Our customers run switches at sites up to 40 km apart and want 100 Gigabit Ethernet between them over one pair of single-mode fibres. I need a QSFP28 ER4 optical transceiver for that: four wavelengths, 30 km as it stands, 40 km when the switch does error correction. Plan on 50,000 a year. A technician has to swap one by hand in a running switch, without tools and without touching the neighbours.

It has to fit what's already out there. Cage (SFF-8661): section 18.35 x 8.5 mm, 52.4 mm from cage mouth to tip. The stop recess is 10.6 mm wide and at least 1.2 deep, with its face 4.2 from the tip. The shoulders for the cage's side flaps are 29.6 mm ahead of that face. Card edge: 16.4 x 1.0 mm with 38 contacts, ending 2.5 mm past the stop face. Fibre side: duplex LC, ports 4.69 mm square at 6.25 pitch, fibre face 9.9 mm behind the plug's catch. Without whatever you pull on, the module may be 72.4 mm long and 13.5 high. The pulling part may stand out 55 mm at most, so the rack door closes, but fingers must get at it with the cords in. Keep the mass under 100 g.

Once latched, it stays put against a 125 N pull on its body. Unlatching should take 10 N or less, and the thing you pull must survive 30 N. Supply is 3.3 V, 4.5 W at most. The case runs from 0 to 70 °C; the only cooling is the cage's heat sink, which presses on the upper face. It mustn't add to the switch's radio noise, and the ports need protecting from dust until a cord goes in.

---

Positions are in mm: x from the cage mouth toward the tip, z up from the lower face, y from the centre line.

**Design decisions**

1. **Loads worked down to the sides.** The latch is symmetrical, so the 125 N hold is 62.5 N on each side and the 30 N pull is 15 N on each side. All the heat must leave through the upper face.

2. **Two sealed optical boxes side by side, with the board behind them.**
   - The reach calls for cooled lasers and avalanche photodiodes, which need dry air. The case can't be airtight with two open ports and a card edge, so I buy a sealed transmitter and a sealed receiver, each 16.5 x 5.6 x 5.4.
   - Stacked, they would be 10.8 high in an 8.5 body.
   - On top of a full-length board they also fail. The card's upper face is at z 3.3, so the boxes would reach 8.7.
   - The board therefore starts at x 22.4, behind the boxes, and flex circuits step from one level to the other.

3. **Both LC ports whole in the bottom shell.**
   - Splitting the ports on their axis would make their size and catches depend on how two castings meet. The seam runs at z 6.2 along the body, but the nose of the bottom shell rises to 9.2 round both ports.
   - The receptacles still have to go in from above. Their 2.92 barrels drop through the 3.4 slots that the plugs' latches need anyway. Hoods on the top shell then close those slots over the barrels.

4. **Receptacles that can be focused before they are fixed.**
   - Each fibre stub is pressed into a turned steel holder. A focus sleeve slides 0.5 either way on the holder's tail and is laser-welded when the light peaks.
   - The holder's 5 mm flange sits in a saddle shared by the shells, so the plug's spring pushes on the shell and not on the welds.

5. **Gel between the hot parts and the lid.**
   - The boxes end up where the focusing leaves them, so a hard seat would strain the welds. A dispensed gel, 0.8 thick, fills the gap and cures after closing.
   - Over the transmitter it costs 2.3 W x 0.0008 m / (6 W/mK x 14 x 5 mm²) = 4.4 K. Over a retimer it costs 0.55 W x 0.0008 / (6 x 25 mm²) = 2.9 K.
   - A pedestal in the lid comes down over the lower retimers so that their gel is also 0.8.

6. **A sliding latch pulled from beyond the cords.**
   - A swinging bail would need finger room right at the ports, where the plugs and neighbours are. A slider with a long tab is pulled straight out.
   - The slider is one strip of half-hard 304 stainless, 0.3 thick. Its arms run in side grooves and dip 0.8 under the cage's flaps. A 35° ramp at each tip lifts the flap after a 1.6 stroke. The raised arm's outer face is at y 9.15, above the shoulder's bevel, which starts at 8.925, so the flap rides out.
   - A window in each arm works against a lug on the bottom shell. One end is the rest stop, the other takes the extraction pull.
   - Fitting spreads each arm about 1.1 with 2.0 N. Beside the window that gives 2.0 N x 9.0 mm / 0.036 mm³ = about 500 MPa. Soft strip would stay bent.

7. **Two return springs in the nose.** Wire 0.25, outside diameter 1.5, 13 active coils: 70,000 x 0.25⁴ / (8 x 1.25³ x 13) = 1.35 N/mm. From 7.5 free they sit at 6.1 and shorten to 4.5, so the pair gives 3.8 N at rest and 8.1 N at full stroke. Solid length is about 15 x 0.25 = 3.75.

8. **A TPU tab moulded over the slider's prongs.** It must bend aside while a plug goes in. Each arm is 2 x 2.6 with rounded corners, 4.8 mm², so 15 N gives 3.1 MPa. Four 1.8 holes in each prong key it.

9. **Zinc shells closed by three M1.6 screws.**
   - Milling 100,000 shells a year is slow, and cutters leave round corners in the deep square ports. Zinc die-casts to 0.9 floors, and the mass limit allows it.
   - The rear screw's boss passes through a hole in the board, so the forces on the card edge go into the shell. Even the whole 30 N pull gives only 30 N / (3.0 x 1.0 mm²) = 10 MPa on the hole.

10. **Conductive gaskets and absorbers against radio noise.** A ring seals round each receptacle and a 0.6 bead runs along each seam. Absorber strips fill the slots over and under the board where it leaves the case.

**Making**

- Shells: die-cast zinc, nickel plated. The bottom needs slides for the ports and both side grooves, plus drilling and tapping. The top's share of the grooves opens downward, so it needs no side slides; its heat face is skimmed flat. Cores carry draft.
- Slider: progressive die. One thickness, inside bends of 0.3.
- Pull tab: insert moulding, parted along the arms.
- Springs: coiled stainless wire.
- Holder, sleeve case, focus sleeve: turned from 304 bar; the case's press diameter is ground.
- Gaskets: injection-moulded conductive silicone. Dust plug: pressed EPDM.
- Absorbers and label: die-cut sheet.
- Board: eight layers of low-loss laminate, 1.0 thick.
- Bought: optical boxes with flex circuits, retimers, fibre stubs, split sleeves, screws, gel.

**Assembly**

1. Press the stub into its holder, add the split sleeve, press in the case.
2. Focus each receptacle on its lit box and weld. Solder the flex circuits to the board and slip the port gasket over the barrels.
3. Lay the springs in the bottom shell. Hold them back with pins through the slider's sight holes while the slider, with its tab, is slid on tilted and swung down.
4. Fit the seam gaskets and lower absorbers, dispense the bedding gel, lay in board and optics.
5. Dispense the upper gel, close with the top shell and its absorbers, drive three screws.
6. Let the gel cure, test, stick on the label, push in the dust plug.

**Check against the brief**

- Cage section 18.35 x 8.5 and 52.4 to the tip: met. The slider's arms are 18.3 across, inside the section. The tab's soft roots are 18.8 across, but they stay ahead of the cage.
- Stop recess, shoulders, card edge and LC positions: met as drawn. The recess is 10.6 wide, 1.4 deep and 4.2 from the tip, the shoulders 29.6 ahead of its face; the card is 16.4 x 1.0 and ends 2.5 past it. The fibre faces lie 9.9 behind the catches at 6.25 pitch. The ports are 4.69 square where the plug's nose sits, and draft opens them to 4.84 toward the mouth. The 38 contacts are left to the board's layout. Cast positions are to be measured on first parts.
- Length 72.4, height 13.5: met, at 70.4 and 11.6 (12.2 with the tab's roots).
- Tab 55 in front: met if counted from the nose, 45.7 at rest and 47.3 pulled. From the cage mouth it is 63.7, so the buyer must say which the door needs; if it's the latter, the tab must be 8.7 shorter. Getting fingers round it with the cords in is to be tested, since the cords pass close under the grip; if they don't fit, it must sit higher.
- Mass 100 g: met, about 45 g estimated. Even solid zinc in the whole outline would be 12.0 cm³ x 6.7 g/cm³ = 80 g.
- Hold 125 N: 62.5 N on 3.9 x 0.575 mm of flat shoulder is 28 MPa, low for zinc. How much of it a real flap touches is to be tested.
- Unlatch within 10 N: to be tested. The springs take 8.1 N, which leaves 1.9 N for friction and the flaps. This is the tightest margin in the latch; if it's overrun, the springs need thinner wire.
- Survive 30 N: to be tested. The tab's arms average 3.1 MPa, and the steel beside the window 15 N / (2.4 x 0.3 mm²) = 21 MPa. The moulded joint needs a pull test.
- 4.5 W: to be tested. Boxes and retimers take 2.3 + 0.6 + 1.1 = 4.0 W, leaving 0.5 W for the controller and losses. The controller and the retimers' 1.8 V regulator aren't in the model yet.
- 0 to 70 °C, 30 and 40 km, radio noise: to be tested. Signal loss in the board at 25 Gb/s needs an early measurement.
- Dust: not fully met. The plug fills both ports and covers the barrels, but the latch slots above its cap stay open. The cap needs a hood over them.
- Tool-free swap: the tab needs no tool, but its grip has to pass the finger test above, with the neighbours' cords in too. For a running switch, the board's layout must stagger the contacts. 50,000 a year: not shown; the time to focus and weld 100,000 receptacles has to be worked out.

One more point stays open: the lip outside the seam gasket thins to 0.35 beside the flap pockets. The caster must confirm that it fills, or the gasket's seat must narrow. One trade-off remains: cured gel makes reopening a module hard.

design.py (build123d, millimetres) builds the pieces and their assembly, and ends with product, the parts list, where each made piece names the folder of its shop programs. Its other words: bodies: what moves as one, the first standing still; joins: how the copies of a body hold; joints: a tree, each at 0 in the pose drawn; loose: taken away before the rest moves; flexible: thin and springy; stops: copies that meet at the end of a range; springs: their two ends; order: each copy with the way it comes from, and how far; show: about six seconds of the product at work; stands: false if it is held, hung or bolted down; mounted: what a wall, door or bench holds; part_of: the larger machine; in_place: wound, tied or threaded where it sits; yearly: how many are made in a year; spec: the ratings, loads, sizes and flows of such a product; turn: leaves its place by turning; tools: tool points with their payload; tolerances: datums, sizes and fits that matter, by piece.

FILE: design.py
"""QSFP28 100G ER4 optical transceiver.

The pieces are drawn as the module sits in a cage: x from the nose's shoulder to the tip, z from the
label face to the heat face."""
from math import radians, tan

from build123d import *


# Faces that meet the cage and its connector: QSFP module, SFF-8661
WIDTH, HEIGHT, TIP_X = 18.35, 8.5, 52.4
SIDE = WIDTH / 2
STOP_X, STOP_W, STOP_DEPTH = TIP_X - 4.2, 10.6, 1.4  # recess for the cage's stop tab
LATCH_X = STOP_X - 29.6  # shoulders for the cage's flaps
LEAD_OUT, LEAD_OUT_L = 0.25, 0.5  # a lifted flap rides over this bevel on the shoulder
LEAD_IN, LEAD_IN_L = 0.4, 0.7  # bevels that find the cage's mouth
CARD_END, CARD_W, CARD_T, CARD_Z = STOP_X + 2.5, 16.4, 1.0, 2.3
CARD_TOP = CARD_Z + CARD_T

# Faces that meet the cord: LC duplex receptacle, IEC 61754-20
PORT, PORT_PITCH, AXIS_Z, FERRULE_D = 4.69, 6.25, 4.0, 1.25
PORT_YS = (PORT_PITCH / 2, -PORT_PITCH / 2)  # transmit, receive
CATCH_X, KEY_W, KEY_TOP, LEVER_W, EAR_L, HOOD_L, PORT_LEAD = -16.8, 3.4, 7.45, 2.4, 3, 3, 0.2
PORT_END, STUB_X = CATCH_X + 8.7, CATCH_X + 9.9

# Shells
SEAM_Z, BODY_END, WALL, EDGE_R = 6.2, 44.8, 0.9, 0.3
DRAFT, SLIDE_DRAFT, CORNER_R, ROOM_R, GAP = 2, 0.5, 0.5, 0.4, 0.1
NOSE_X, NOSE_Z, NOSE_SIDE, NOSE_R, NOTCH_X = -18, -1.05, 7.9, 0.6, 0.7
PORT_TOP, CHEEK_SIDE, CHEEK_Z = 9.2, 6.7, 0.7  # the nose is narrower between the pull tab's roots
GUSSET_X, GUSSET_SIDE = -9.3, 7.6  # ties the ports' walls to the body's
BROW_END, BROW_Z, CROWN_END, CROWN_Z = -6, 10.1, -1.2, 9.4
GUARD_END, GUARD_W, GUARD_T, GUARD_R = 51.2, 14, 0.7, 0.9
RECESS_X, RECESS_L, RECESS_W, RECESS_DEPTH, RECESS_R = 27.2, 28, 15.8, 0.15, 1.3
LABEL_X, LABEL_L, LABEL_W, LABEL_T, LABEL_R = 27.7, 25, 13.6, 0.1, 0.8
FLUTE_X, FLUTE_W, FLUTE_DEPTH = -15.2, 1.1, 1.0
ROOF_Z, RIB_Z, RIB_W = 7.5, CARD_TOP + GAP, 0.75  # the top shell's roof and its two deep ribs
PIP_XS, PIP_Y, PIP_D = (24.5, 41.5), 7.5, 0.5  # they pinch the board's edges on the ledge, and crush on a thick one
SADDLE_END, SADDLE_SIDE = -5, 6.5
NECK_SIDE, OPTICS_X, OPTICS_SIDE, BAY_X, BAY_SIDE = 5.3, -1.2, 7.1, 22, 8  # rooms; the units fit wherever they focus
LEDGE_SIDE, END_WALL, TRACK_RELIEF = 7.3, 2, 0.4  # the end walls stay clear of the board's tracks
REBATE_W, REBATE_DEPTH, REBATE_END = 0.55, 0.5, 44  # the seam gasket's seat

# Screws: ISO 7045 M1.6 x 6
SCREW_D, SCREW_L, HEAD_D, HEAD_H, SCREW_PITCH = 1.6, 6, 3.2, 1.3, 0.35
TAP_DRILL, CLEAR_D, COUNTERBORE_D, TAP_DEPTH, DRILL_DEPTH = 1.25, 1.8, 3.5, 5, 5.7
FRONT_SCREWS, FRONT_SEAT = [(-3.5, 6.8), (-3.5, -6.8)], 7.9
REAR_SCREW, REAR_SEAT, BOSS_D, BOSS_Z = (43.3, 0), 6.4, 3.0, 5.2

# Latch slider
SHEET, BEND_R, PLAY, STROKE, PUNCH_R = 0.3, 0.3, 0.15, 1.6, 0.2
PLATE_Z, PLATE_X, PLATE_END, APRON_X, APRON_W = NOSE_Z - GAP - SHEET, -8, -0.1, -8.9, 14
ARM_Y, ARM_Z, ARM_H, ARM_END = 9.0, HEIGHT / 2, 6.1, LATCH_X - 0.2
JOG, JOG_ANGLE = 0.8, 35
JOG_RUN = JOG / tan(radians(JOG_ANGLE))
PRONG_JOG_X, ARM_JOG_X, RAMP_X = -8.5 - JOG_RUN, 13.6, LATCH_X + 0.2
RAMP_END, RAMP_H = 20.9, 2.2
WINDOW_X, WINDOW_L, WINDOW_H = 5.7, 7, 3.7
LUG_END = WINDOW_X + WINDOW_L - STROKE
PRONG_X, PRONG_Z, PRONG_TOP = -16.4, 1.8, ARM_Z + ARM_H / 2
FLAG_END, FLAG_TOP = -10.9, 9.8  # each prong rises to the line of the tab's pull
FOOT_X, FOOT_END, FOOT_SIDE, FOOT_Z = -16, -13.5, 7.3, CHEEK_Z + PLAY  # rides on the nose under a slanted pull
KEY_HOLES, KEY_HOLE_D = [(x, z) for x in (-12.3, -15) for z in (4, 8.2)], 1.8  # the pull tab's hold
SIGHT_X, SIGHT_D = -4.7, 1.9
LANCE_X, LANCE_L, LANCE_W, FINGER_W, FINGER_X, FINGER_Z = -3, 2.2, 2.2, 1.4, -2.5, 0.1
GROOVE_SIDE, GROOVE_Z, GROOVE_TOP = ARM_Y - SHEET / 2 - PLAY, ARM_Z - ARM_H / 2 - PLAY, ARM_Z + ARM_H / 2 + PLAY
DIP_SIDE = ARM_Y - JOG - SHEET / 2 - GAP / 2  # backs the ramp as it lifts a flap

# Return springs
SPRING_D, SPRING_WIRE, SPRING_COILS, SPRING_FREE = 1.5, 0.25, 13, 7.5
SPRING_X, POCKET_W, POCKET_DEPTH, POCKET_END = -8.6, 1.9, 1.7, -1.6
SPRING_L, SPRING_Z = FINGER_X - SPRING_X, NOSE_Z + POCKET_DEPTH / 2

# Pull tab
TAB_Y, TAB_W, TAB_H, TAB_R = 8.15, 2, 2.6, 0.7
TAB_WAVE = [(-26, 9.3), (-43.5, 6.1), (-57, 8.3)]  # x, z where the arms run level
TAB_X, GRIP_R, WEB_X, WEB_T, WEB_BOW, WEB_R = -62.7, 4.4, -51.7, 1.2, 0.4, 0.8
DISH_W, DISH_ANGLE = 2.4, 18
ROOT_X, ROOT_END, ROOT_Y, ROOT_Z, ROOT_TOP, ROOT_W, ROOT_R = -17.6, -10, ARM_Y - JOG, 1, 10.7, 2.4, 0.4

# Dust plug
CAP_L, CAP_W, CAP_H, CAP_R = 3.5, 13, 6.6, 0.3
PEG_L, PEG_W, PEG_H, PEG_LEAD, PEG_BORE, PEG_BORE_L = 8, 5, 4.6, 0.3, 3, 5

# LC receptacles, along their own z from the stub's face
FLANGE_D, FLANGE_L, NECK_D, NECK_L, TAIL_D, HOLDER_L, CHAMFER = 5, 1, 4, 2.9, 3, 5.4, 0.1
CASE_D, CASE_OUT, CASE_IN, CASE_BORE, CASE_LIP, CASE_NOSE = 2.9, 4, 2, 1.8, 0.6, 0.3
CASE_PRESS, STUB_PRESS = 0.02, 0.01  # the case sits H7/s6 in the holder's socket
STUB_L, STUB_BORE, COLLAR_D, COLLAR_T = 5.2, 2, 2.6, 0.4
SOCKET_L = CASE_IN + COLLAR_T
MOUTH_D, LEAD_D, SLEEVE_D, SLEEVE_L, SLEEVE_SLIT = 1.4, 1.8, 1.62, 5, 0.2
FOCUS_L, SLIP = 3, 0.02  # the focus sleeve slides 0.5 either way on the holder's tail before it is welded

# Optical units, their heat-spreading bases toward the top shell, and their flex circuits
BOX_X, BOX_L, BOX_W, BOX_H, SNOUT_D, SNOUT_L, SHELF_L = 0, 16.5, 5.6, 5.4, 4.6, 0.5, 2.3
FLEX_W, FLEX_T, FLEX_LAP, FLEX_RUN, FLEX_R = 5.4, 0.1, 1.8, 0.6, 1

# Board, gaskets, absorbers and thermal gel
BOARD_X, BOARD_W, BOARD_HOLE, BOARD_CHAMFER = BAY_X + 0.4, 15.5, 3.1, 0.4
BOARD_EDGE = [(BOARD_X, -BOARD_W / 2), (BODY_END, -BOARD_W / 2), (BODY_END + 0.5, -CARD_W / 2),
              (CARD_END - BOARD_CHAMFER, -CARD_W / 2), (CARD_END, BOARD_CHAMFER - CARD_W / 2)]
CHIP_X, CHIP_YS, CHIP, CHIP_H = 29, (3.6, -3.6), 5, 1
CORD_D, CORD_X, CORD_END = 0.6, OPTICS_X + 0.3, REBATE_END - 0.3
RING_D, RING_T, RING_GAP, RING_LEAD, BRIDGE_W, BEAD_R = 4.5, 0.65, 0.5, 0.15, 2, 0.3
ABSORBER_L, ABSORBER_W, ABSORBER_T, ABSORBER_YS = 1.8, 5.3, 0.5, (4.4, -4.4)
ABSORBER_ZS = (CARD_Z - TRACK_RELIEF, CARD_TOP + TRACK_RELIEF - ABSORBER_T)
GEL_L, GEL_W, GEL_R, GEL_T, BED_T = 14, 5, 0.5, ROOF_Z - AXIS_Z - BOX_H / 2, AXIS_Z - BOX_H / 2 - WALL


def area(u0, u1, v0, v1, radius=0, mode=Mode.ADD):
    """A rectangle between limits, in the open sketch."""
    with Locations(((u0 + u1) / 2, (v0 + v1) / 2)):
        if radius:
            RectangleRounded(abs(u1 - u0), abs(v1 - v0), radius, mode=mode)
        else:
            Rectangle(abs(u1 - u0), abs(v1 - v0), mode=mode)


def level(z):
    return Plane.XY.offset(z)


def flank(y):
    """The plane at y, sketched in x and z."""
    return Plane.XZ.offset(-y)


def station(x):
    """The plane at x, sketched in y and z."""
    return Plane.YZ.offset(x)


def lean(height, angle=DRAFT):
    return height * tan(radians(angle))


def rooms(steps, end, mouth, floor, seat=False):
    """Drafted rooms in a row, each given by the x where it begins and its half width. A seat keeps its floor's edge sharp."""
    with BuildPart() as core:
        with BuildSketch(level(mouth)):
            for (x0, side), (x1, _) in zip(steps, [*steps[1:], (end, 0)]):
                area(x0, x1, -side, side)
        extrude(amount=floor - mouth)
        draft(core.faces() - core.faces().filter_by(Plane.XY), level(mouth), DRAFT if floor > mouth else -DRAFT)
        sharp = (mouth, floor) if seat else (mouth,)
        fillet([edge for edge in core.edges() if all(abs(edge.center().Z - z) > GAP for z in sharp)], ROOM_R)
    return core.part


def arm_grooves():
    """The room of the slider's arms and the cage's flaps in the sides of both shells."""
    with BuildPart() as grooves:
        with BuildSketch(flank(GROOVE_SIDE)):
            area(NOSE_X, LATCH_X, GROOVE_Z, GROOVE_TOP)
            area(WINDOW_X, LUG_END, ARM_Z - WINDOW_H / 2 + PLAY, ARM_Z + WINDOW_H / 2 - PLAY, PUNCH_R, Mode.SUBTRACT)  # stop lug
        extrude(amount=-1)
        with BuildSketch(flank(DIP_SIDE)):
            area(LUG_END, LATCH_X, GROOVE_Z, GROOVE_TOP)
            area(LATCH_X, RAMP_END + 2 * GAP, ARM_Z - RAMP_H / 2 - PLAY, ARM_Z + RAMP_H / 2 + PLAY)
        extrude(amount=-1 - JOG)
        with BuildSketch(level(GROOVE_Z)):
            Polygon((LATCH_X, SIDE - LEAD_OUT), (LATCH_X + LEAD_OUT_L, SIDE), (LATCH_X, SIDE), align=None)
        extrude(amount=GROOVE_TOP - GROOVE_Z)
        mirror(about=Plane.XZ)
    return grooves.part


def lead_ins(x):
    """The bevels on both sides of an end that enters the cage."""
    with BuildPart() as bevels:
        with BuildSketch():
            Polygon((x - LEAD_IN_L, SIDE), (x, SIDE - LEAD_IN), (x, SIDE), align=None)
        extrude(amount=BROW_Z)
        mirror(about=Plane.XZ)
    return bevels.part


def receptacle_seats():
    """The room of both receptacles and their gasket in the saddles, with ramps that squeeze the gasket as they go in."""
    front, rear = STUB_X - RING_GAP, STUB_X + FLANGE_L
    with BuildPart() as seats:
        for x0, x1, d in ((PORT_END - 1, STUB_X, CASE_D + 2 * GAP), (STUB_X, SADDLE_END + 1, NECK_D + GAP)):
            with BuildSketch(station(x0)):
                with Locations([(y, AXIS_Z) for y in PORT_YS]):
                    Circle(d / 2)
            extrude(amount=x1 - x0)
        with BuildSketch(station(front)):
            with Locations((0, AXIS_Z)):
                SlotCenterToCenter(PORT_PITCH, FLANGE_D + GAP)
        extrude(amount=rear - front)
        with BuildSketch(Plane.XZ):
            Polygon((front - RING_LEAD, AXIS_Z), (front, AXIS_Z - RING_GAP), (rear, AXIS_Z - RING_GAP),
                    (rear + RING_LEAD, AXIS_Z), (rear, AXIS_Z + RING_GAP), (front, AXIS_Z + RING_GAP), align=None)
        extrude(amount=(PORT_PITCH + FLANGE_D) / 2, both=True)
    return seats.part


def port_cores():
    """The two LC ports, with the slots for the plugs' latches."""
    depth = PORT_END - NOSE_X
    mouth = PORT + 2 * lean(depth - HOOD_L / 2, SLIDE_DRAFT)  # to size where the plug's nose sits
    with BuildPart() as ports:
        for y in PORT_YS:
            for size, length, taper in ((mouth, depth, SLIDE_DRAFT), (mouth + 2 * PORT_LEAD, 2 * PORT_LEAD, 45)):
                with BuildSketch(station(NOSE_X)):
                    with Locations((y, AXIS_Z)):
                        Rectangle(size, size)
                extrude(amount=length, taper=taper)
            with BuildSketch(station(NOSE_X)):
                area(y - KEY_W / 2, y + KEY_W / 2, AXIS_Z, KEY_TOP)
                area(y - LEVER_W / 2, y + LEVER_W / 2, AXIS_Z, PORT_TOP)
            extrude(amount=CATCH_X - NOSE_X)
    return ports.part


def make_bottom_shell(tapped=True):
    with BuildPart() as shell:
        # body and card guard
        with BuildSketch(Plane.XZ):
            Polygon((0, 0), (GUARD_END - LEAD_IN_L, 0), (GUARD_END, EDGE_R), (GUARD_END, GUARD_T), (BODY_END, GUARD_T),
                    (BODY_END - lean(SEAM_Z - GUARD_T, 1), SEAM_Z), (0, SEAM_Z), align=None)
        extrude(amount=SIDE, both=True)
        fillet(shell.edges().filter_by(Axis.X).group_by(Axis.Z)[0], EDGE_R)
        with BuildSketch() as corners:
            area(BODY_END, TIP_X + 1, -SIDE - 2, SIDE + 2)
            area(0, GUARD_END, -GUARD_W / 2, GUARD_W / 2, GUARD_R, Mode.SUBTRACT)
            fillet([v for v in corners.vertices().group_by(Axis.X)[0] if abs(v.Y) < SIDE], GUARD_R)
            for s in (1, -1):
                area(-1, NOTCH_X, s * NOSE_SIDE, s * SIDE)
        extrude(amount=GROOVE_Z, mode=Mode.SUBTRACT)
        add(lead_ins(BODY_END), mode=Mode.SUBTRACT)
        # nose
        with BuildSketch(station(NOSE_X)) as brim:
            area(-NOSE_SIDE, NOSE_SIDE, NOSE_Z, CHEEK_Z)
            fillet(brim.vertices().group_by(Axis.Y)[0], NOSE_R)
        extrude(amount=PLATE_END - NOSE_X)
        with BuildSketch(Plane.XZ):
            Polygon((NOSE_X, CHEEK_Z), (PORT_END, CHEEK_Z), (PORT_END, SEAM_Z),
                    (PORT_END - lean(PORT_TOP - SEAM_Z), PORT_TOP), (NOSE_X, PORT_TOP), align=None)
        extrude(amount=CHEEK_SIDE, both=True)
        with BuildSketch(station(PORT_END)):
            area(-GROOVE_SIDE, GROOVE_SIDE, GROOVE_Z, SEAM_Z)
            area(-NOSE_SIDE, NOSE_SIDE, 0, GROOVE_Z)
        extrude(amount=-PORT_END)
        with BuildSketch(level(CHEEK_Z)):
            area(GUSSET_X, PORT_END, -GUSSET_SIDE, GUSSET_SIDE)
        extrude(amount=SEAM_Z - CHEEK_Z)
        add(arm_grooves(), mode=Mode.SUBTRACT)
        # rooms for the optics and the board, which lies on a ledge
        add(rooms([(SADDLE_END, NECK_SIDE)], OPTICS_X + 1, SEAM_Z, NOSE_Z + POCKET_DEPTH + WALL), mode=Mode.SUBTRACT)
        add(rooms([(OPTICS_X, OPTICS_SIDE)], BAY_X + 1, SEAM_Z, WALL), mode=Mode.SUBTRACT)
        add(rooms([(BAY_X, LEDGE_SIDE)], BODY_END - END_WALL + lean(SEAM_Z - CARD_Z), SEAM_Z, WALL), mode=Mode.SUBTRACT)
        add(rooms([(BAY_X, BAY_SIDE)], TIP_X, SEAM_Z, CARD_Z, seat=True), mode=Mode.SUBTRACT)
        add(rooms([(BAY_X + 1, LEDGE_SIDE)], TIP_X, SEAM_Z, CARD_Z - TRACK_RELIEF, seat=True), mode=Mode.SUBTRACT)
        rebate = [(OPTICS_X - GAP, OPTICS_SIDE + REBATE_W), (BAY_X - REBATE_W, BAY_SIDE + REBATE_W)]
        add(rooms(rebate, REBATE_END, SEAM_Z, SEAM_Z - REBATE_DEPTH, seat=True), mode=Mode.SUBTRACT)
        with BuildSketch(level(WALL)):
            with Locations(REAR_SCREW):
                Circle(BOSS_D / 2)
        extrude(amount=CARD_TOP - WALL)
        extrude(shell.faces().filter_by(Plane.XY).sort_by_distance((*REAR_SCREW, CARD_TOP))[0], BOSS_Z - CARD_TOP, taper=DRAFT)
        # saddle and ports; a window for the plug's ears behind each catch, then a roof with the slot for its latch
        with BuildSketch(level(SEAM_Z)):
            area(PORT_END, SADDLE_END, -SADDLE_SIDE, SADDLE_SIDE)
            area(PORT_END, SADDLE_END + 1, GAP * 2 - NECK_SIDE, NECK_SIDE - GAP * 2)
        extrude(amount=AXIS_Z - SEAM_Z, mode=Mode.SUBTRACT)
        add(receptacle_seats(), mode=Mode.SUBTRACT)
        add(port_cores(), mode=Mode.SUBTRACT)
        for width, end in ((PORT + 3 * GAP, CATCH_X + EAR_L), (KEY_W, PORT_END)):
            with BuildSketch(station(CATCH_X)):
                with Locations([(y, PORT_TOP) for y in PORT_YS]):
                    Trapezoid(width + 2 * lean(PORT_TOP - SEAM_Z), PORT_TOP - SEAM_Z, 90 - DRAFT, rotation=180, align=(Align.CENTER, Align.MIN))
            extrude(amount=end - CATCH_X, mode=Mode.SUBTRACT)
        # spring pockets, the flutes in front of them, and the label's recess
        for x0, x1, w, depth in ((SPRING_X, POCKET_END, POCKET_W, POCKET_DEPTH), (FLUTE_X, SPRING_X, FLUTE_W, FLUTE_DEPTH)):
            with BuildSketch(station(x0)):
                with Locations([(y, NOSE_Z) for y in PORT_YS]):
                    SlotOverall(2 * depth, w, rotation=90)
            extrude(amount=x1 - x0, mode=Mode.SUBTRACT)
        with BuildSketch():
            with Locations((RECESS_X, 0)):
                RectangleRounded(RECESS_L, RECESS_W, RECESS_R)
        extrude(amount=RECESS_DEPTH, mode=Mode.SUBTRACT)
        if tapped:
            with Locations([(*at, SEAM_Z) for at in FRONT_SCREWS]):
                CounterBoreHole(TAP_DRILL / 2, SCREW_D / 2, TAP_DEPTH, DRILL_DEPTH)
            with Locations((*REAR_SCREW, BOSS_Z)):
                Hole(SCREW_D / 2)
    return shell.part

def make_top_shell(stock=0):
    with BuildPart() as shell:
        with BuildSketch(Plane.XZ):
            Polygon((PORT_END, SEAM_Z), (TIP_X, SEAM_Z), (TIP_X, HEIGHT - LEAD_IN), (TIP_X - LEAD_IN_L, HEIGHT), (CROWN_END, HEIGHT),
                    (CROWN_END, CROWN_Z), (BROW_END, CROWN_Z), (BROW_END, BROW_Z), (PORT_END + lean(BROW_Z - SEAM_Z, 1), BROW_Z), align=None)
        extrude(amount=SIDE, both=True)
        fillet(shell.edges().filter_by(Axis.Y).group_by(Axis.Z)[-1].sort_by(Axis.X)[0], NOSE_R)
        fillet(shell.edges().filter_by(Axis.X).filter_by_position(Axis.Z, HEIGHT - GAP, HEIGHT + GAP), EDGE_R)
        if stock:
            extrude(shell.faces().filter_by(Plane.XY).sort_by_distance((BAY_X, 0, HEIGHT))[0], stock)
        add(arm_grooves(), mode=Mode.SUBTRACT)
        add(lead_ins(TIP_X), mode=Mode.SUBTRACT)
        # hoods that close the ports' slots over the receptacles
        with BuildSketch(level(KEY_TOP)):
            for y in PORT_YS:
                area(PORT_END - HOOD_L, PORT_END + 1, y - KEY_W / 2 + GAP / 2, y + KEY_W / 2 - GAP / 2, CORNER_R)
        extrude(amount=PORT_TOP - KEY_TOP, taper=1)
        # saddle, the ribs that stiffen the shell inside both seams, and the end wall
        for x0, x1, side, z in ((PORT_END, SADDLE_END - GAP, SADDLE_SIDE - GAP, AXIS_Z + GAP / 2),
                                (OPTICS_X + CORNER_R, BAY_X + 1, OPTICS_SIDE - GAP, RIB_Z),
                                (BAY_X + GAP, BODY_END - GAP, BAY_SIDE - GAP, RIB_Z)):
            with BuildSketch(level(SEAM_Z)):
                area(x0, x1, -side, side, CORNER_R)
            extrude(amount=z - SEAM_Z, taper=DRAFT)
        steps = [(SADDLE_END, NECK_SIDE), (OPTICS_X, OPTICS_SIDE - GAP - RIB_W), (BAY_X + WALL, LEDGE_SIDE - GAP)]
        add(rooms(steps, BODY_END - END_WALL, RIB_Z, ROOF_Z), mode=Mode.SUBTRACT)
        with BuildSketch(station(BODY_END)):
            area(2 * GAP - LEDGE_SIDE, LEDGE_SIDE - 2 * GAP, CARD_TOP, CARD_TOP + TRACK_RELIEF)
            area(-BOSS_D / 2 - GAP, BOSS_D / 2 + GAP, CARD_TOP, BOSS_Z)
        extrude(amount=-END_WALL - 1, mode=Mode.SUBTRACT)
        with BuildSketch(level(RIB_Z)):
            with Locations([(x, s * PIP_Y) for x in PIP_XS for s in (1, -1)]):
                Circle(PIP_D / 2)
        extrude(amount=CARD_TOP - RIB_Z, taper=30)
        add(receptacle_seats(), mode=Mode.SUBTRACT)
        # pedestal over the retimers
        with BuildSketch(level(ROOF_Z)):
            area(CHIP_X - CHIP / 2 - GAP, CHIP_X + CHIP / 2 + GAP, -BOARD_W / 2, BOARD_W / 2)
        extrude(amount=CARD_TOP + CHIP_H + GEL_T - ROOF_Z, taper=DRAFT)
        # stop recess and screw seats
        with BuildSketch(level(HEIGHT - STOP_DEPTH)):
            area(STOP_X, TIP_X + 1, -STOP_W / 2, STOP_W / 2)
        extrude(amount=STOP_DEPTH + stock, mode=Mode.SUBTRACT)
        with BuildSketch(level(ROOF_Z)):
            with Locations(REAR_SCREW):
                Circle(COUNTERBORE_D / 2 + WALL)
        extrude(amount=BOSS_Z - ROOF_Z, taper=DRAFT)
        for places, seat in ((FRONT_SCREWS, FRONT_SEAT), ([REAR_SCREW], REAR_SEAT)):
            with BuildSketch(level(seat)):
                with Locations(places):
                    Circle(COUNTERBORE_D / 2)
            extrude(amount=BROW_Z - seat, taper=-DRAFT, mode=Mode.SUBTRACT)
            with Locations([(*at, seat) for at in places]):
                Hole(CLEAR_D / 2)
    return shell.part


def make_slider():
    mid_r, plate_mid, flank_z = BEND_R + SHEET / 2, PLATE_Z + SHEET / 2, PLATE_Z + SHEET + BEND_R
    arm_z, arm_top, port_y = ARM_Z - ARM_H / 2, ARM_Z + ARM_H / 2, PORT_YS[0]
    with BuildPart() as slider:
        # one side: prong with its foot, cheek, and the arm that dips under the cage's flap and rises to its ramp
        with BuildSketch(level(flank_z)):
            with BuildLine():
                FilletPolyline((PRONG_X, ARM_Y - JOG), (PRONG_JOG_X, ARM_Y - JOG), (PRONG_JOG_X + JOG_RUN, ARM_Y),
                               (ARM_JOG_X, ARM_Y), (ARM_JOG_X + JOG_RUN, ARM_Y - JOG), (RAMP_X, ARM_Y - JOG),
                               (RAMP_X + JOG_RUN, ARM_Y), (RAMP_END, ARM_Y), radius=mid_r)
            trace(line_width=SHEET)
        extrude(amount=FLAG_TOP - flank_z)
        with BuildSketch(Plane.XZ) as side:
            area(PRONG_X, FLAG_END, PRONG_Z, FLAG_TOP)
            area(FLAG_END, PLATE_X, PRONG_Z, PRONG_TOP)
            area(PLATE_X, PLATE_END, flank_z - 1, arm_top)
            area(PLATE_END, ARM_END, arm_z, arm_top)
            area(ARM_END, RAMP_END, ARM_Z - RAMP_H / 2, ARM_Z + RAMP_H / 2)
            fillet(side.vertices(), PUNCH_R)
            area(WINDOW_X, WINDOW_X + WINDOW_L, ARM_Z - WINDOW_H / 2, ARM_Z + WINDOW_H / 2, PUNCH_R, Mode.SUBTRACT)
            with Locations(KEY_HOLES):
                Circle(KEY_HOLE_D / 2, mode=Mode.SUBTRACT)
        extrude(amount=-WIDTH, mode=Mode.INTERSECT)
        with BuildSketch(station(FOOT_X)):
            with BuildLine():
                FilletPolyline((FOOT_SIDE, FOOT_Z + SHEET / 2), (ARM_Y - JOG, FOOT_Z + SHEET / 2), (ARM_Y - JOG, PRONG_Z), radius=mid_r)
            trace(line_width=SHEET)
        extrude(amount=FOOT_END - FOOT_X)
        # half of the cross plate, with its sight hole and the finger that bears on a spring
        with BuildSketch(station(PLATE_X)):
            with BuildLine():
                FilletPolyline((0, plate_mid), (ARM_Y, plate_mid), (ARM_Y, 0), radius=mid_r)
            trace(line_width=SHEET)
        extrude(amount=PLATE_END - PLATE_X)
        with BuildSketch(level(PLATE_Z)):
            area(APRON_X, PLATE_X, 0, APRON_W / 2)
        extrude(amount=SHEET)
        with BuildSketch(level(PLATE_Z)):
            area(LANCE_X, LANCE_X + LANCE_L, port_y - LANCE_W / 2, port_y + LANCE_W / 2)
            with Locations((SIGHT_X, port_y)):
                Circle(SIGHT_D / 2)
        extrude(amount=SHEET, mode=Mode.SUBTRACT)
        with BuildSketch(flank(port_y)):
            with BuildLine():
                FilletPolyline((LANCE_X, plate_mid), (FINGER_X + SHEET / 2, plate_mid), (FINGER_X + SHEET / 2, FINGER_Z), radius=mid_r)
            trace(line_width=SHEET)
        extrude(amount=FINGER_W / 2, both=True)
        mirror(about=Plane.XZ)
    return slider.part


def tab_wave(x_from, x_to):
    """The middle line of the pull tab's arms, in x and z: level at both ends, four arcs between."""
    with BuildLine() as wave:
        Line((x_from, TAB_WAVE[0][1]), TAB_WAVE[0])
        for a, b in zip(TAB_WAVE, TAB_WAVE[1:]):
            turn = (Vector(a) + Vector(b)) / 2
            TangentArc(a, turn, tangent=(-1, 0))
            TangentArc(b, turn, tangent=(1, 0))
        Line(TAB_WAVE[-1], (x_to, TAB_WAVE[-1][1]))
    return wave.wire()


def make_pull_tab(cored=True):
    grip_z, inner, bend_x = TAB_WAVE[-1][1], TAB_Y - TAB_W / 2, TAB_X + GRIP_R + 1
    below, above = lean(PRONG_TOP - ROOT_Z, 1), lean(ROOT_TOP - PRONG_TOP, 1)
    with BuildLine() as path:
        for y in (TAB_Y, -TAB_Y):
            add(flank(y) * tab_wave(ROOT_X + 1, bend_x))
        FilletPolyline([(x, y, grip_z) for x, y in ((bend_x, TAB_Y), (TAB_X, TAB_Y), (TAB_X, -TAB_Y), (bend_x, -TAB_Y))], radius=GRIP_R)
    with BuildPart() as tab:
        # the web of the grip, dished on both sides
        with BuildSketch(Plane.XZ):
            add(tab_wave(ROOT_X, TAB_X))
            trace(line_width=WEB_T)
        extrude(amount=TAB_Y, both=True)
        with BuildSketch(station(ROOT_X + 1)):
            with Locations((TAB_Y, TAB_WAVE[0][1])):
                Trapezoid(TAB_H - 2 * GAP, DISH_W, 90 - DISH_ANGLE, rotation=90, align=(Align.CENTER, Align.MIN))
        sweep(path=path.wire())
        with BuildSketch():
            area(TAB_X, ROOT_X, -TAB_Y, TAB_Y, GRIP_R)
            with BuildSketch(mode=Mode.SUBTRACT) as loop:
                with BuildLine():
                    ThreePointArc((WEB_X, -inner - GAP), (WEB_X + WEB_BOW, 0), (WEB_X, inner + GAP))
                    Polyline((WEB_X, inner + GAP), (0, inner + GAP), (0, -inner - GAP), (WEB_X, -inner - GAP))
                make_face()
                fillet(loop.vertices().group_by(Axis.X)[0], WEB_R)
            area(WEB_X + 2 * WEB_R, 0, -SIDE, SIDE, mode=Mode.SUBTRACT)
        extrude(amount=ROOT_TOP, mode=Mode.INTERSECT)
        # arms and rim in one sweep
        with BuildSketch(station(ROOT_X + 1)):
            with Locations((TAB_Y, TAB_WAVE[0][1])):
                RectangleRounded(TAB_W, TAB_H, TAB_R)
        sweep(path=path.wire())
        # roots, moulded over the slider's prongs
        with BuildPart() as roots:
            with BuildSketch(station(ROOT_X)) as section:
                with Locations((ROOT_Y, 0), (-ROOT_Y, 0)):
                    Polygon((ROOT_W / 2 - below, ROOT_Z), (ROOT_W / 2, PRONG_TOP), (ROOT_W / 2 - above, ROOT_TOP),
                            (above - ROOT_W / 2, ROOT_TOP), (-ROOT_W / 2, PRONG_TOP), (below - ROOT_W / 2, ROOT_Z), align=None)
                fillet([v for v in section.vertices() if abs(v.Y - PRONG_TOP) > 1], ROOT_R)
            extrude(amount=ROOT_END - ROOT_X)
            with BuildSketch(Plane.XZ):
                Polygon((ROOT_X + below + above, ROOT_Z), (ROOT_END - below, ROOT_Z), (ROOT_END, PRONG_TOP),
                        (ROOT_END - above, ROOT_TOP), (ROOT_X, ROOT_TOP), align=None)
            extrude(amount=WIDTH, both=True, mode=Mode.INTERSECT)
        if cored:
            add(make_slider(), mode=Mode.SUBTRACT)
    return tab.part


def make_spring():
    """The coil's envelope at its fitted length."""
    with BuildPart() as spring:
        with BuildSketch():
            Circle(SPRING_D / 2)
            Circle(SPRING_D / 2 - SPRING_WIRE, mode=Mode.SUBTRACT)
        extrude(amount=SPRING_L)
    return spring.part


def make_dust_plug():
    with BuildPart() as plug:
        with BuildSketch():
            RectangleRounded(CAP_H, CAP_W, CAP_R)
        extrude(amount=-CAP_L, taper=1)
        with BuildSketch():
            with Locations([(0, y) for y in PORT_YS]):
                RectangleRounded(PEG_H, PEG_W, 0.6)
        extrude(amount=PEG_L, taper=SLIDE_DRAFT)
        chamfer(plug.edges().group_by(Axis.Z)[-1], PEG_LEAD)
        with BuildSketch(level(PEG_L)):
            with Locations([(0, y) for y in PORT_YS]):
                Circle(PEG_BORE / 2 + lean(PEG_BORE_L, SLIDE_DRAFT))
        extrude(amount=-PEG_BORE_L, taper=SLIDE_DRAFT, mode=Mode.SUBTRACT)
    return plug.part


def make_stub_holder():
    with BuildPart() as holder:
        for d, length in ((FLANGE_D, FLANGE_L), (NECK_D, NECK_L), (TAIL_D - SLIP, HOLDER_L)):
            Cylinder(d / 2, length, align=(Align.CENTER, Align.CENTER, Align.MIN))
        rims = holder.edges().filter_by(GeomType.CIRCLE).sort_by(Axis.Z)
        chamfer([rims[0], rims[-1]], CHAMFER)
        with Locations(Rot(180, 0, 0)):
            CounterBoreHole(STUB_BORE / 2, CASE_D / 2, SOCKET_L)
    return holder.part


def make_focus_sleeve():
    """Its end at z = 0 is moved about on the unit's snout until the light peaks."""
    with BuildPart() as sleeve:
        with BuildSketch():
            Circle(NECK_D / 2)
            Circle(TAIL_D / 2, mode=Mode.SUBTRACT)
        extrude(amount=-FOCUS_L)
    return sleeve.part


def make_sleeve_case():
    with BuildPart() as case:
        with BuildSketch(level(-CASE_OUT)):
            Circle((CASE_D + CASE_PRESS) / 2)
        extrude(amount=CASE_OUT + CASE_IN)
        chamfer(case.edges().filter_by(GeomType.CIRCLE).sort_by(Axis.Z)[0], CASE_NOSE)
        chamfer(case.edges().filter_by(GeomType.CIRCLE).sort_by(Axis.Z)[-1], CHAMFER)
        with Locations(Pos(0, 0, -CASE_OUT) * Rot(180, 0, 0)):
            CounterSinkHole(MOUTH_D / 2, LEAD_D / 2, counter_sink_angle=90)
        with BuildSketch(level(CASE_LIP - CASE_OUT)):
            Circle(CASE_BORE / 2)
        extrude(amount=CASE_OUT + CASE_IN, mode=Mode.SUBTRACT)
    return case.part


def make_fibre_stub():
    """Its steel bush is pressed into the holder up to the collar, which sets its depth and bears the plug's spring."""
    with BuildPart() as stub:
        for d, z0, z1 in ((FERRULE_D, 0, CASE_IN), (COLLAR_D, CASE_IN, SOCKET_L), (STUB_BORE + STUB_PRESS, SOCKET_L, STUB_L)):
            with BuildSketch(level(z0)):
                Circle(d / 2)
            extrude(amount=z1 - z0)
        rims = stub.edges().filter_by(GeomType.CIRCLE).sort_by(Axis.Z)
        chamfer([rims[0], rims[-1]], CHAMFER)
    return stub.part


def make_split_sleeve():
    with BuildPart() as sleeve:
        with BuildSketch(level(CASE_IN)):
            Circle(SLEEVE_D / 2)
            Circle(FERRULE_D / 2, mode=Mode.SUBTRACT)
            area(0, SLEEVE_D, -SLEEVE_SLIT / 2, SLEEVE_SLIT / 2, mode=Mode.SUBTRACT)
        extrude(amount=-SLEEVE_L)
    return sleeve.part


def make_optical_unit():
    """The sealed package of the transmitter and of the receiver, about its light's axis."""
    with BuildPart() as unit:
        with BuildSketch(level(-BOX_H / 2)):
            area(BOX_X, BOX_X + BOX_L, -BOX_W / 2, BOX_W / 2, CORNER_R)
        extrude(amount=BOX_H)
        with BuildSketch(station(BOX_X)):
            Circle(SNOUT_D / 2)
        extrude(amount=-SNOUT_L)
        with BuildSketch(station(BOX_X + BOX_L - CORNER_R)):
            Rectangle(FLEX_W, CARD_T)
        extrude(amount=SHELF_L + CORNER_R)
    return unit.part


def make_flex():
    """From a unit's ceramic shelf down to the board, in an S that leaves slack; z = 0 is the middle of its tail on the board."""
    shelf_end, rise = BOX_X + BOX_L + SHELF_L, AXIS_Z - CARD_Z - CARD_T / 2
    middle = (shelf_end + BOARD_X) / 2
    with BuildPart() as flex:
        with BuildSketch(Plane.XZ):
            with BuildLine():
                FilletPolyline((shelf_end - FLEX_LAP, rise), (middle - FLEX_RUN / 2, rise), (middle + FLEX_RUN / 2, 0),
                               (BOARD_X + FLEX_LAP, 0), radius=FLEX_R)
            trace(line_width=FLEX_T)
        extrude(amount=FLEX_W / 2, both=True)
    return flex.part


def make_board():
    with BuildPart() as board:
        with BuildSketch():
            Polygon(*BOARD_EDGE, *[(x, -y) for x, y in reversed(BOARD_EDGE)], align=None)
            with Locations(REAR_SCREW):
                Circle(BOARD_HOLE / 2, mode=Mode.SUBTRACT)
        extrude(amount=CARD_T)
    return board.part


def make_retimer():
    with BuildPart() as chip:
        Box(CHIP, CHIP, CHIP_H, align=(Align.CENTER, Align.CENTER, Align.MIN))
    return chip.part


def make_seam_gasket():
    """A bead along one seam; turned over, it fits the other."""
    inset = (REBATE_W - GAP) / 2
    with BuildPart() as gasket:
        with BuildLine():
            FilletPolyline((CORD_X, OPTICS_SIDE + inset), (BAY_X - inset, OPTICS_SIDE + inset),
                           (BAY_X - inset, BAY_SIDE + inset), (CORD_END, BAY_SIDE + inset), radius=ROOM_R)
        with BuildSketch(station(CORD_X)):
            with Locations((OPTICS_SIDE + inset, 0)):
                Circle(CORD_D / 2)
        sweep()
    return gasket.part


def make_port_gasket():
    with BuildPart() as gasket:
        with BuildSketch():
            with Locations([(0, y) for y in PORT_YS]):
                Circle(RING_D / 2)
                Circle(CASE_D / 2, mode=Mode.SUBTRACT)
        extrude(amount=-RING_T)
        fillet(gasket.edges().group_by(Axis.Z)[0], BEAD_R)
        with BuildSketch():
            Rectangle(BRIDGE_W, PORT_PITCH - (RING_D + CASE_D) / 2)
        extrude(amount=-RING_GAP)
    return gasket.part


def slab(length, width, radius, thickness):
    with BuildPart() as flat:
        with BuildSketch():
            RectangleRounded(length, width, radius)
        extrude(amount=thickness)
    return flat.part


def make_absorber():
    return slab(ABSORBER_L, ABSORBER_W, CORNER_R, ABSORBER_T)


def make_optics_gel():
    return slab(GEL_L, GEL_W, GEL_R, GEL_T)


def make_bed_gel():
    return slab(GEL_L, GEL_W, GEL_R, BED_T)


def make_retimer_gel():
    return slab(CHIP, CHIP, GEL_R, GEL_T)


def make_label():
    return slab(LABEL_L, LABEL_W, LABEL_R, LABEL_T)


def make_screw():
    with BuildPart() as screw:
        Cylinder(HEAD_D / 2, HEAD_H, align=(Align.CENTER, Align.CENTER, Align.MIN))
        fillet(screw.edges().filter_by(GeomType.CIRCLE).sort_by(Axis.Z)[-1], 0.6)
        Cylinder(SCREW_D / 2, SCREW_L, align=(Align.CENTER, Align.CENTER, Align.MAX))
        chamfer(screw.edges().filter_by(GeomType.CIRCLE).sort_by(Axis.Z)[0], 0.2)
        with BuildSketch(level(HEAD_H)):
            Rectangle(1.7, 0.4)
            Rectangle(0.4, 1.7)
        extrude(amount=-0.7, mode=Mode.SUBTRACT)
    return screw.part


def lying(x, y, z):
    return [x, -y, ROOT_TOP - z]


def at(x=0, y=0, z=0):
    return Pos(*lying(x, y, z)) * Rot(180, 0, 0)


def along(x, y, z):
    """The place of a piece whose own z runs toward the tip."""
    return at(x, y, z) * Rot(0, 90, 0)

if __name__ == "__main__":
    assembly = Compound(children=[
        at() * make_bottom_shell(),  # Bottom shell-1
        at() * make_top_shell(),  # Top shell-1
        *[at(*place, FRONT_SEAT) * make_screw() for place in FRONT_SCREWS],  # Screw
        at(*REAR_SCREW, REAR_SEAT) * make_screw(),  # Screw-3
        at() * make_slider(),  # Latch slider-1
        at() * make_pull_tab(),  # Pull tab-1
        *[along(SPRING_X, y, SPRING_Z) * make_spring() for y in PORT_YS],  # Return spring
        Pos(*lying(0, 0, CARD_TOP)) * make_board(),  # Board-1
        *[at(CHIP_X, y, CARD_TOP) * make_retimer() for y in CHIP_YS],  # Retimer
        at(0, PORT_YS[0], AXIS_Z) * make_optical_unit(),  # Transmitter-1
        at(0, PORT_YS[1], AXIS_Z) * make_optical_unit(),  # Receiver-1
        *[at(0, y, CARD_TOP + FLEX_T / 2) * make_flex() for y in PORT_YS],  # Data flex
        *[at(0, y, CARD_Z - FLEX_T / 2) * make_flex() for y in PORT_YS],  # Power flex
        *[along(STUB_X, y, AXIS_Z) * make_stub_holder() for y in PORT_YS],  # Stub holder
        *[along(STUB_X, y, AXIS_Z) * make_fibre_stub() for y in PORT_YS],  # Fibre stub
        *[along(STUB_X, y, AXIS_Z) * make_split_sleeve() for y in PORT_YS],  # Split sleeve
        *[along(STUB_X, y, AXIS_Z) * make_sleeve_case() for y in PORT_YS],  # Sleeve case
        *[along(BOX_X - SNOUT_L, y, AXIS_Z) * make_focus_sleeve() for y in PORT_YS],  # Focus sleeve
        along(STUB_X, 0, AXIS_Z) * make_port_gasket(),  # Port gasket-1
        *[at(z=SEAM_Z - REBATE_DEPTH + CORD_D / 2) * Rot(turn, 0, 0) * make_seam_gasket() for turn in (0, 180)],  # Seam gasket
        *[at(BODY_END - END_WALL / 2, y, z) * make_absorber() for z in ABSORBER_ZS for y in ABSORBER_YS],  # Absorber
        *[at(BOX_X + BOX_L / 2, y, WALL) * make_bed_gel() for y in PORT_YS],  # Bedding gel
        *[at(BOX_X + BOX_L / 2, y, AXIS_Z + BOX_H / 2) * make_optics_gel() for y in PORT_YS],  # Optics thermal gel
        *[at(CHIP_X, y, CARD_TOP + CHIP_H) * make_retimer_gel() for y in CHIP_YS],  # Retimer thermal gel
        at(LABEL_X, 0, RECESS_DEPTH - LABEL_T) * make_label(),  # Label-1
        along(NOSE_X, 0, AXIS_Z) * make_dust_plug(),  # Dust plug-1
    ])

FRONT, REAR, LABEL_SIDE, HEAT_SIDE = [-1, 0, 0], [1, 0, 0], [0, 0, 1], [0, 0, -1]
UNITS = {1: "Transmitter-1", 2: "Receiver-1"}
GELS = [f"{place} thermal gel-{n}" for place in ("Optics", "Retimer") for n in UNITS]
GEL = {"bought": "two-part thermal gel 6 W/mK, dispensed", "material": "silicone", "finish": "grey rubber"}

product = {
    "name": "QSFP28 100G ER4 optical transceiver",
    "yearly": 50000,
    "part_of": "network switch",
    "stands": False,
    "mounted": ["Bottom shell-1"],  # the cage holds both shells
    "pieces": {
        # both shells are copper struck under the nickel
        "Bottom shell": {"folder": "bottom_shell", "material": "zinc", "finish": "nickel"},
        "Top shell": {"folder": "top_shell", "material": "zinc", "finish": "nickel"},
        "Latch slider": {"folder": "slider", "material": "stainless steel 304", "finish": "stainless steel", "flexible": True},
        "Pull tab": {"folder": "pull_tab", "material": "TPU", "finish": "#dc3a36 plastic"},
        "Return spring": {"folder": "spring", "material": "stainless steel 304", "finish": "stainless steel"},
        "Board": {"folder": "board", "material": "FR4", "finish": "green"},
        "Stub holder": {"folder": "stub_holder", "material": "stainless steel 304", "finish": "stainless steel"},
        "Sleeve case": {"folder": "sleeve_case", "material": "stainless steel 304", "finish": "stainless steel"},
        "Focus sleeve": {"folder": "focus_sleeve", "material": "stainless steel 304", "finish": "stainless steel"},
        # the gaskets are filled with nickel-graphite and conduct; they touch the case only, which is isolated from the circuit
        "Port gasket": {"folder": "port_gasket", "material": "silicone", "finish": "grey rubber"},
        "Seam gasket": {"folder": "seam_gasket", "material": "silicone", "finish": "grey rubber"},
        # iron-filled and insulating, it fills the slots over and under the board and damps 10 to 40 GHz
        "Absorber": {"folder": "absorber", "material": "silicone", "finish": "black rubber"},
        # the gel cures after closing: it loads neither shell nor weld, and beds each box where its receptacle holds it
        "Bedding gel": {**GEL, "grams": 0.09},
        "Optics thermal gel": {**GEL, "grams": 0.18},
        "Retimer thermal gel": {**GEL, "grams": 0.06},
        "Label": {"folder": "label", "material": "PET", "finish": "white plastic"},
        "Dust plug": {"folder": "dust_plug", "material": "rubber EPDM", "finish": "black rubber"},
        # each has a nylon locking patch on its thread
        "Screw": {"bought": "ISO7045 M1.6x6", "finish": "stainless steel"},
        "Retimer": {"bought": "retimer chip 4 x 25.78 Gb/s with coupling capacitors, BGA-64 5 x 5, 1.8 V 0.55 W",
                    "finish": "black plastic", "grams": 0.06},
        "Transmitter": {"bought": "cooled TOSA, four lasers 1295 to 1309 nm with driver and enable pin, sealed box 16.5 x 5.6 x 5.4, 3.3 V 2.3 W",
                        "material": "Kovar steel", "finish": "gold", "grams": 2.5},
        "Receiver": {"bought": "ROSA, four avalanche photodiodes with amplifiers and four monitor pins, sealed box 16.5 x 5.6 x 5.4, 3.3 V 0.6 W",
                     "material": "Kovar steel", "finish": "gold", "grams": 2.2},
        "Data flex": {"bought": "polyimide flex circuit, 13 ways at 0.4, sold with the optical unit", "material": "copper on polyimide",
                      "finish": "#c8791e plastic", "grams": 0.02, "flexible": True},
        "Power flex": {"bought": "polyimide flex circuit, 8 ways at 0.65, sold with the optical unit", "material": "copper on polyimide",
                       "finish": "#c8791e plastic", "grams": 0.02, "flexible": True},
        "Fibre stub": {"bought": "LC ferrule stub 1.25 x 5.2 with single-mode fibre, in a collared steel bush", "material": "zirconia ceramic",
                       "finish": "white ceramic", "grams": 0.1},
        "Split sleeve": {"bought": "LC split sleeve 1.25 x 1.62 x 5", "material": "zirconia ceramic", "finish": "white ceramic", "grams": 0.03},
    },
    "tolerances": {"Stub holder": {"features": [{"at": [CASE_D / 2, 0, CASE_IN / 2], "size": "H7"}]}},
    "bodies": {"module": ["Bottom shell-1"], "slider": ["Latch slider-1", "Pull tab-1"], "plug": ["Dust plug-1"]},
    "joins": [
        ["Pull tab-1", "Latch slider-1", "overmould"],
        ["Label-1", "Bottom shell-1", "glue"],
        *[[gel, "Top shell-1", "glue"] for gel in GELS],
        *[join for n, unit in UNITS.items() for join in (
            *[[f"{piece}-{n}", "Bottom shell-1", "glue"] for piece in ("Seam gasket", "Absorber", "Bedding gel")],
            [f"Absorber-{n + 2}", "Top shell-1", "glue"],
            [f"Fibre stub-{n}", f"Stub holder-{n}", "press"],
            [f"Sleeve case-{n}", f"Stub holder-{n}", "press"],
            [f"Stub holder-{n}", f"Focus sleeve-{n}", "weld"],  # laser spots, with the light on: focus first, then sideways
            [f"Focus sleeve-{n}", unit, "weld"],
            [f"Retimer-{n}", "Board-1", "solder"],
            *[[f"{flex}-{n}", end, "solder"] for flex in ("Data flex", "Power flex") for end in (unit, "Board-1")])],
    ],
    "joints": [
        {"name": "latch", "type": "slide", "on": "module", "moves": "slider", "at": lying(0, 0, ARM_Z), "axis": FRONT, "range": [0, STROKE]},
        {"name": "dust plug", "type": "slide", "on": "module", "moves": "plug", "at": lying(NOSE_X, 0, AXIS_Z), "axis": FRONT,
         "range": [0, 2 * PEG_L], "loose": True},
    ],
    "stops": [{"joint": "latch", "at": end, "between": ["Latch slider-1", "Bottom shell-1"]} for end in (0, STROKE)],
    "springs": [{"copy": f"Return spring-{n}", "from": ["module", lying(SPRING_X, y, SPRING_Z)], "to": ["slider", lying(FINGER_X, y, SPRING_Z)]}
                for n, y in enumerate(PORT_YS, 1)],
    "order": [
        *[{"group": f"optics {n}", "steps": [
            {"put": [f"Stub holder-{n}"]},
            *[{"put": [f"{piece}-{n}"], "from": FRONT, "travel": 10} for piece in ("Fibre stub", "Split sleeve", "Sleeve case")],
            *[{"put": [piece], "from": REAR, "travel": 10} for piece in (f"Focus sleeve-{n}", unit)],
            {"put": [f"Data flex-{n}"], "from": HEAT_SIDE, "travel": 10},
            {"put": [f"Power flex-{n}"], "from": LABEL_SIDE, "travel": 10}]} for n, unit in UNITS.items()],
        {"group": "engine", "steps": [
            {"put": ["Board-1"]},
            {"put": ["Retimer-1", "Retimer-2"], "from": HEAT_SIDE, "travel": 10},
            *[{"put": [f"@optics {n}"], "from": FRONT, "travel": 10} for n in UNITS],
            {"put": ["Port gasket-1"], "from": FRONT, "travel": 10}]},
        {"group": "release", "steps": [{"put": ["Latch slider-1"]}, {"put": ["Pull tab-1"], "from": FRONT, "travel": 10}]},
        {"group": "lid", "steps": [{"put": ["Top shell-1"]}, {"put": ["Absorber-3", "Absorber-4"], "from": LABEL_SIDE, "travel": 10}]},
        {"put": ["Bottom shell-1"]},
        {"put": ["Return spring-1", "Return spring-2"], "from": LABEL_SIDE, "travel": 10},
        # slid on tilted, its arms sprung apart, then swung down behind the springs, which pins hold back through the sight holes
        {"put": ["@release"], "turn": {"at": lying(ROOT_END, 0, SEAM_Z), "axis": [0, -1, 0], "angle": 12}, "from": FRONT, "travel": 45},
        {"put": ["Seam gasket-1", "Seam gasket-2", "Absorber-1", "Absorber-2"], "from": HEAT_SIDE, "travel": 10},
        {"put": ["Bedding gel-1", "Bedding gel-2"], "in_place": "poured"},
        {"put": ["@engine"], "from": HEAT_SIDE, "travel": 15},
        {"put": GELS, "in_place": "poured"},
        {"put": ["@lid"], "from": HEAT_SIDE, "travel": 15},
        {"put": ["Screw-1", "Screw-2", "Screw-3"], "from": HEAT_SIDE, "travel": 12},
        {"put": ["Label-1"], "from": LABEL_SIDE, "travel": 5},
        {"put": ["Dust plug-1"], "from": FRONT, "travel": 12},
    ],
    "show": [
        {"move": {"dust plug": 2 * PEG_L}, "seconds": 1.5},
        {"move": {"latch": STROKE}, "seconds": 1},
        {"move": {"latch": 0}, "seconds": 0.5},
        {"move": {"latch": STROKE}, "seconds": 1},
        {"move": {"latch": 0}, "seconds": 0.5},
        {"move": {"dust plug": 0}, "seconds": 1.5},
    ],
    "spec": {
        "mates": [["Top shell-1", "QSFP module"], ["Bottom shell-1", "LC adapter"]],
        "swap": {"pull": FRONT, "grip": "Pull tab-1", "release": "latch", "tools": False},
        "volts": 3.3, "watts": 4.5, "grams": 45,
        "loads": [{"joint": "latch", "newtons": 30}],
    },
}
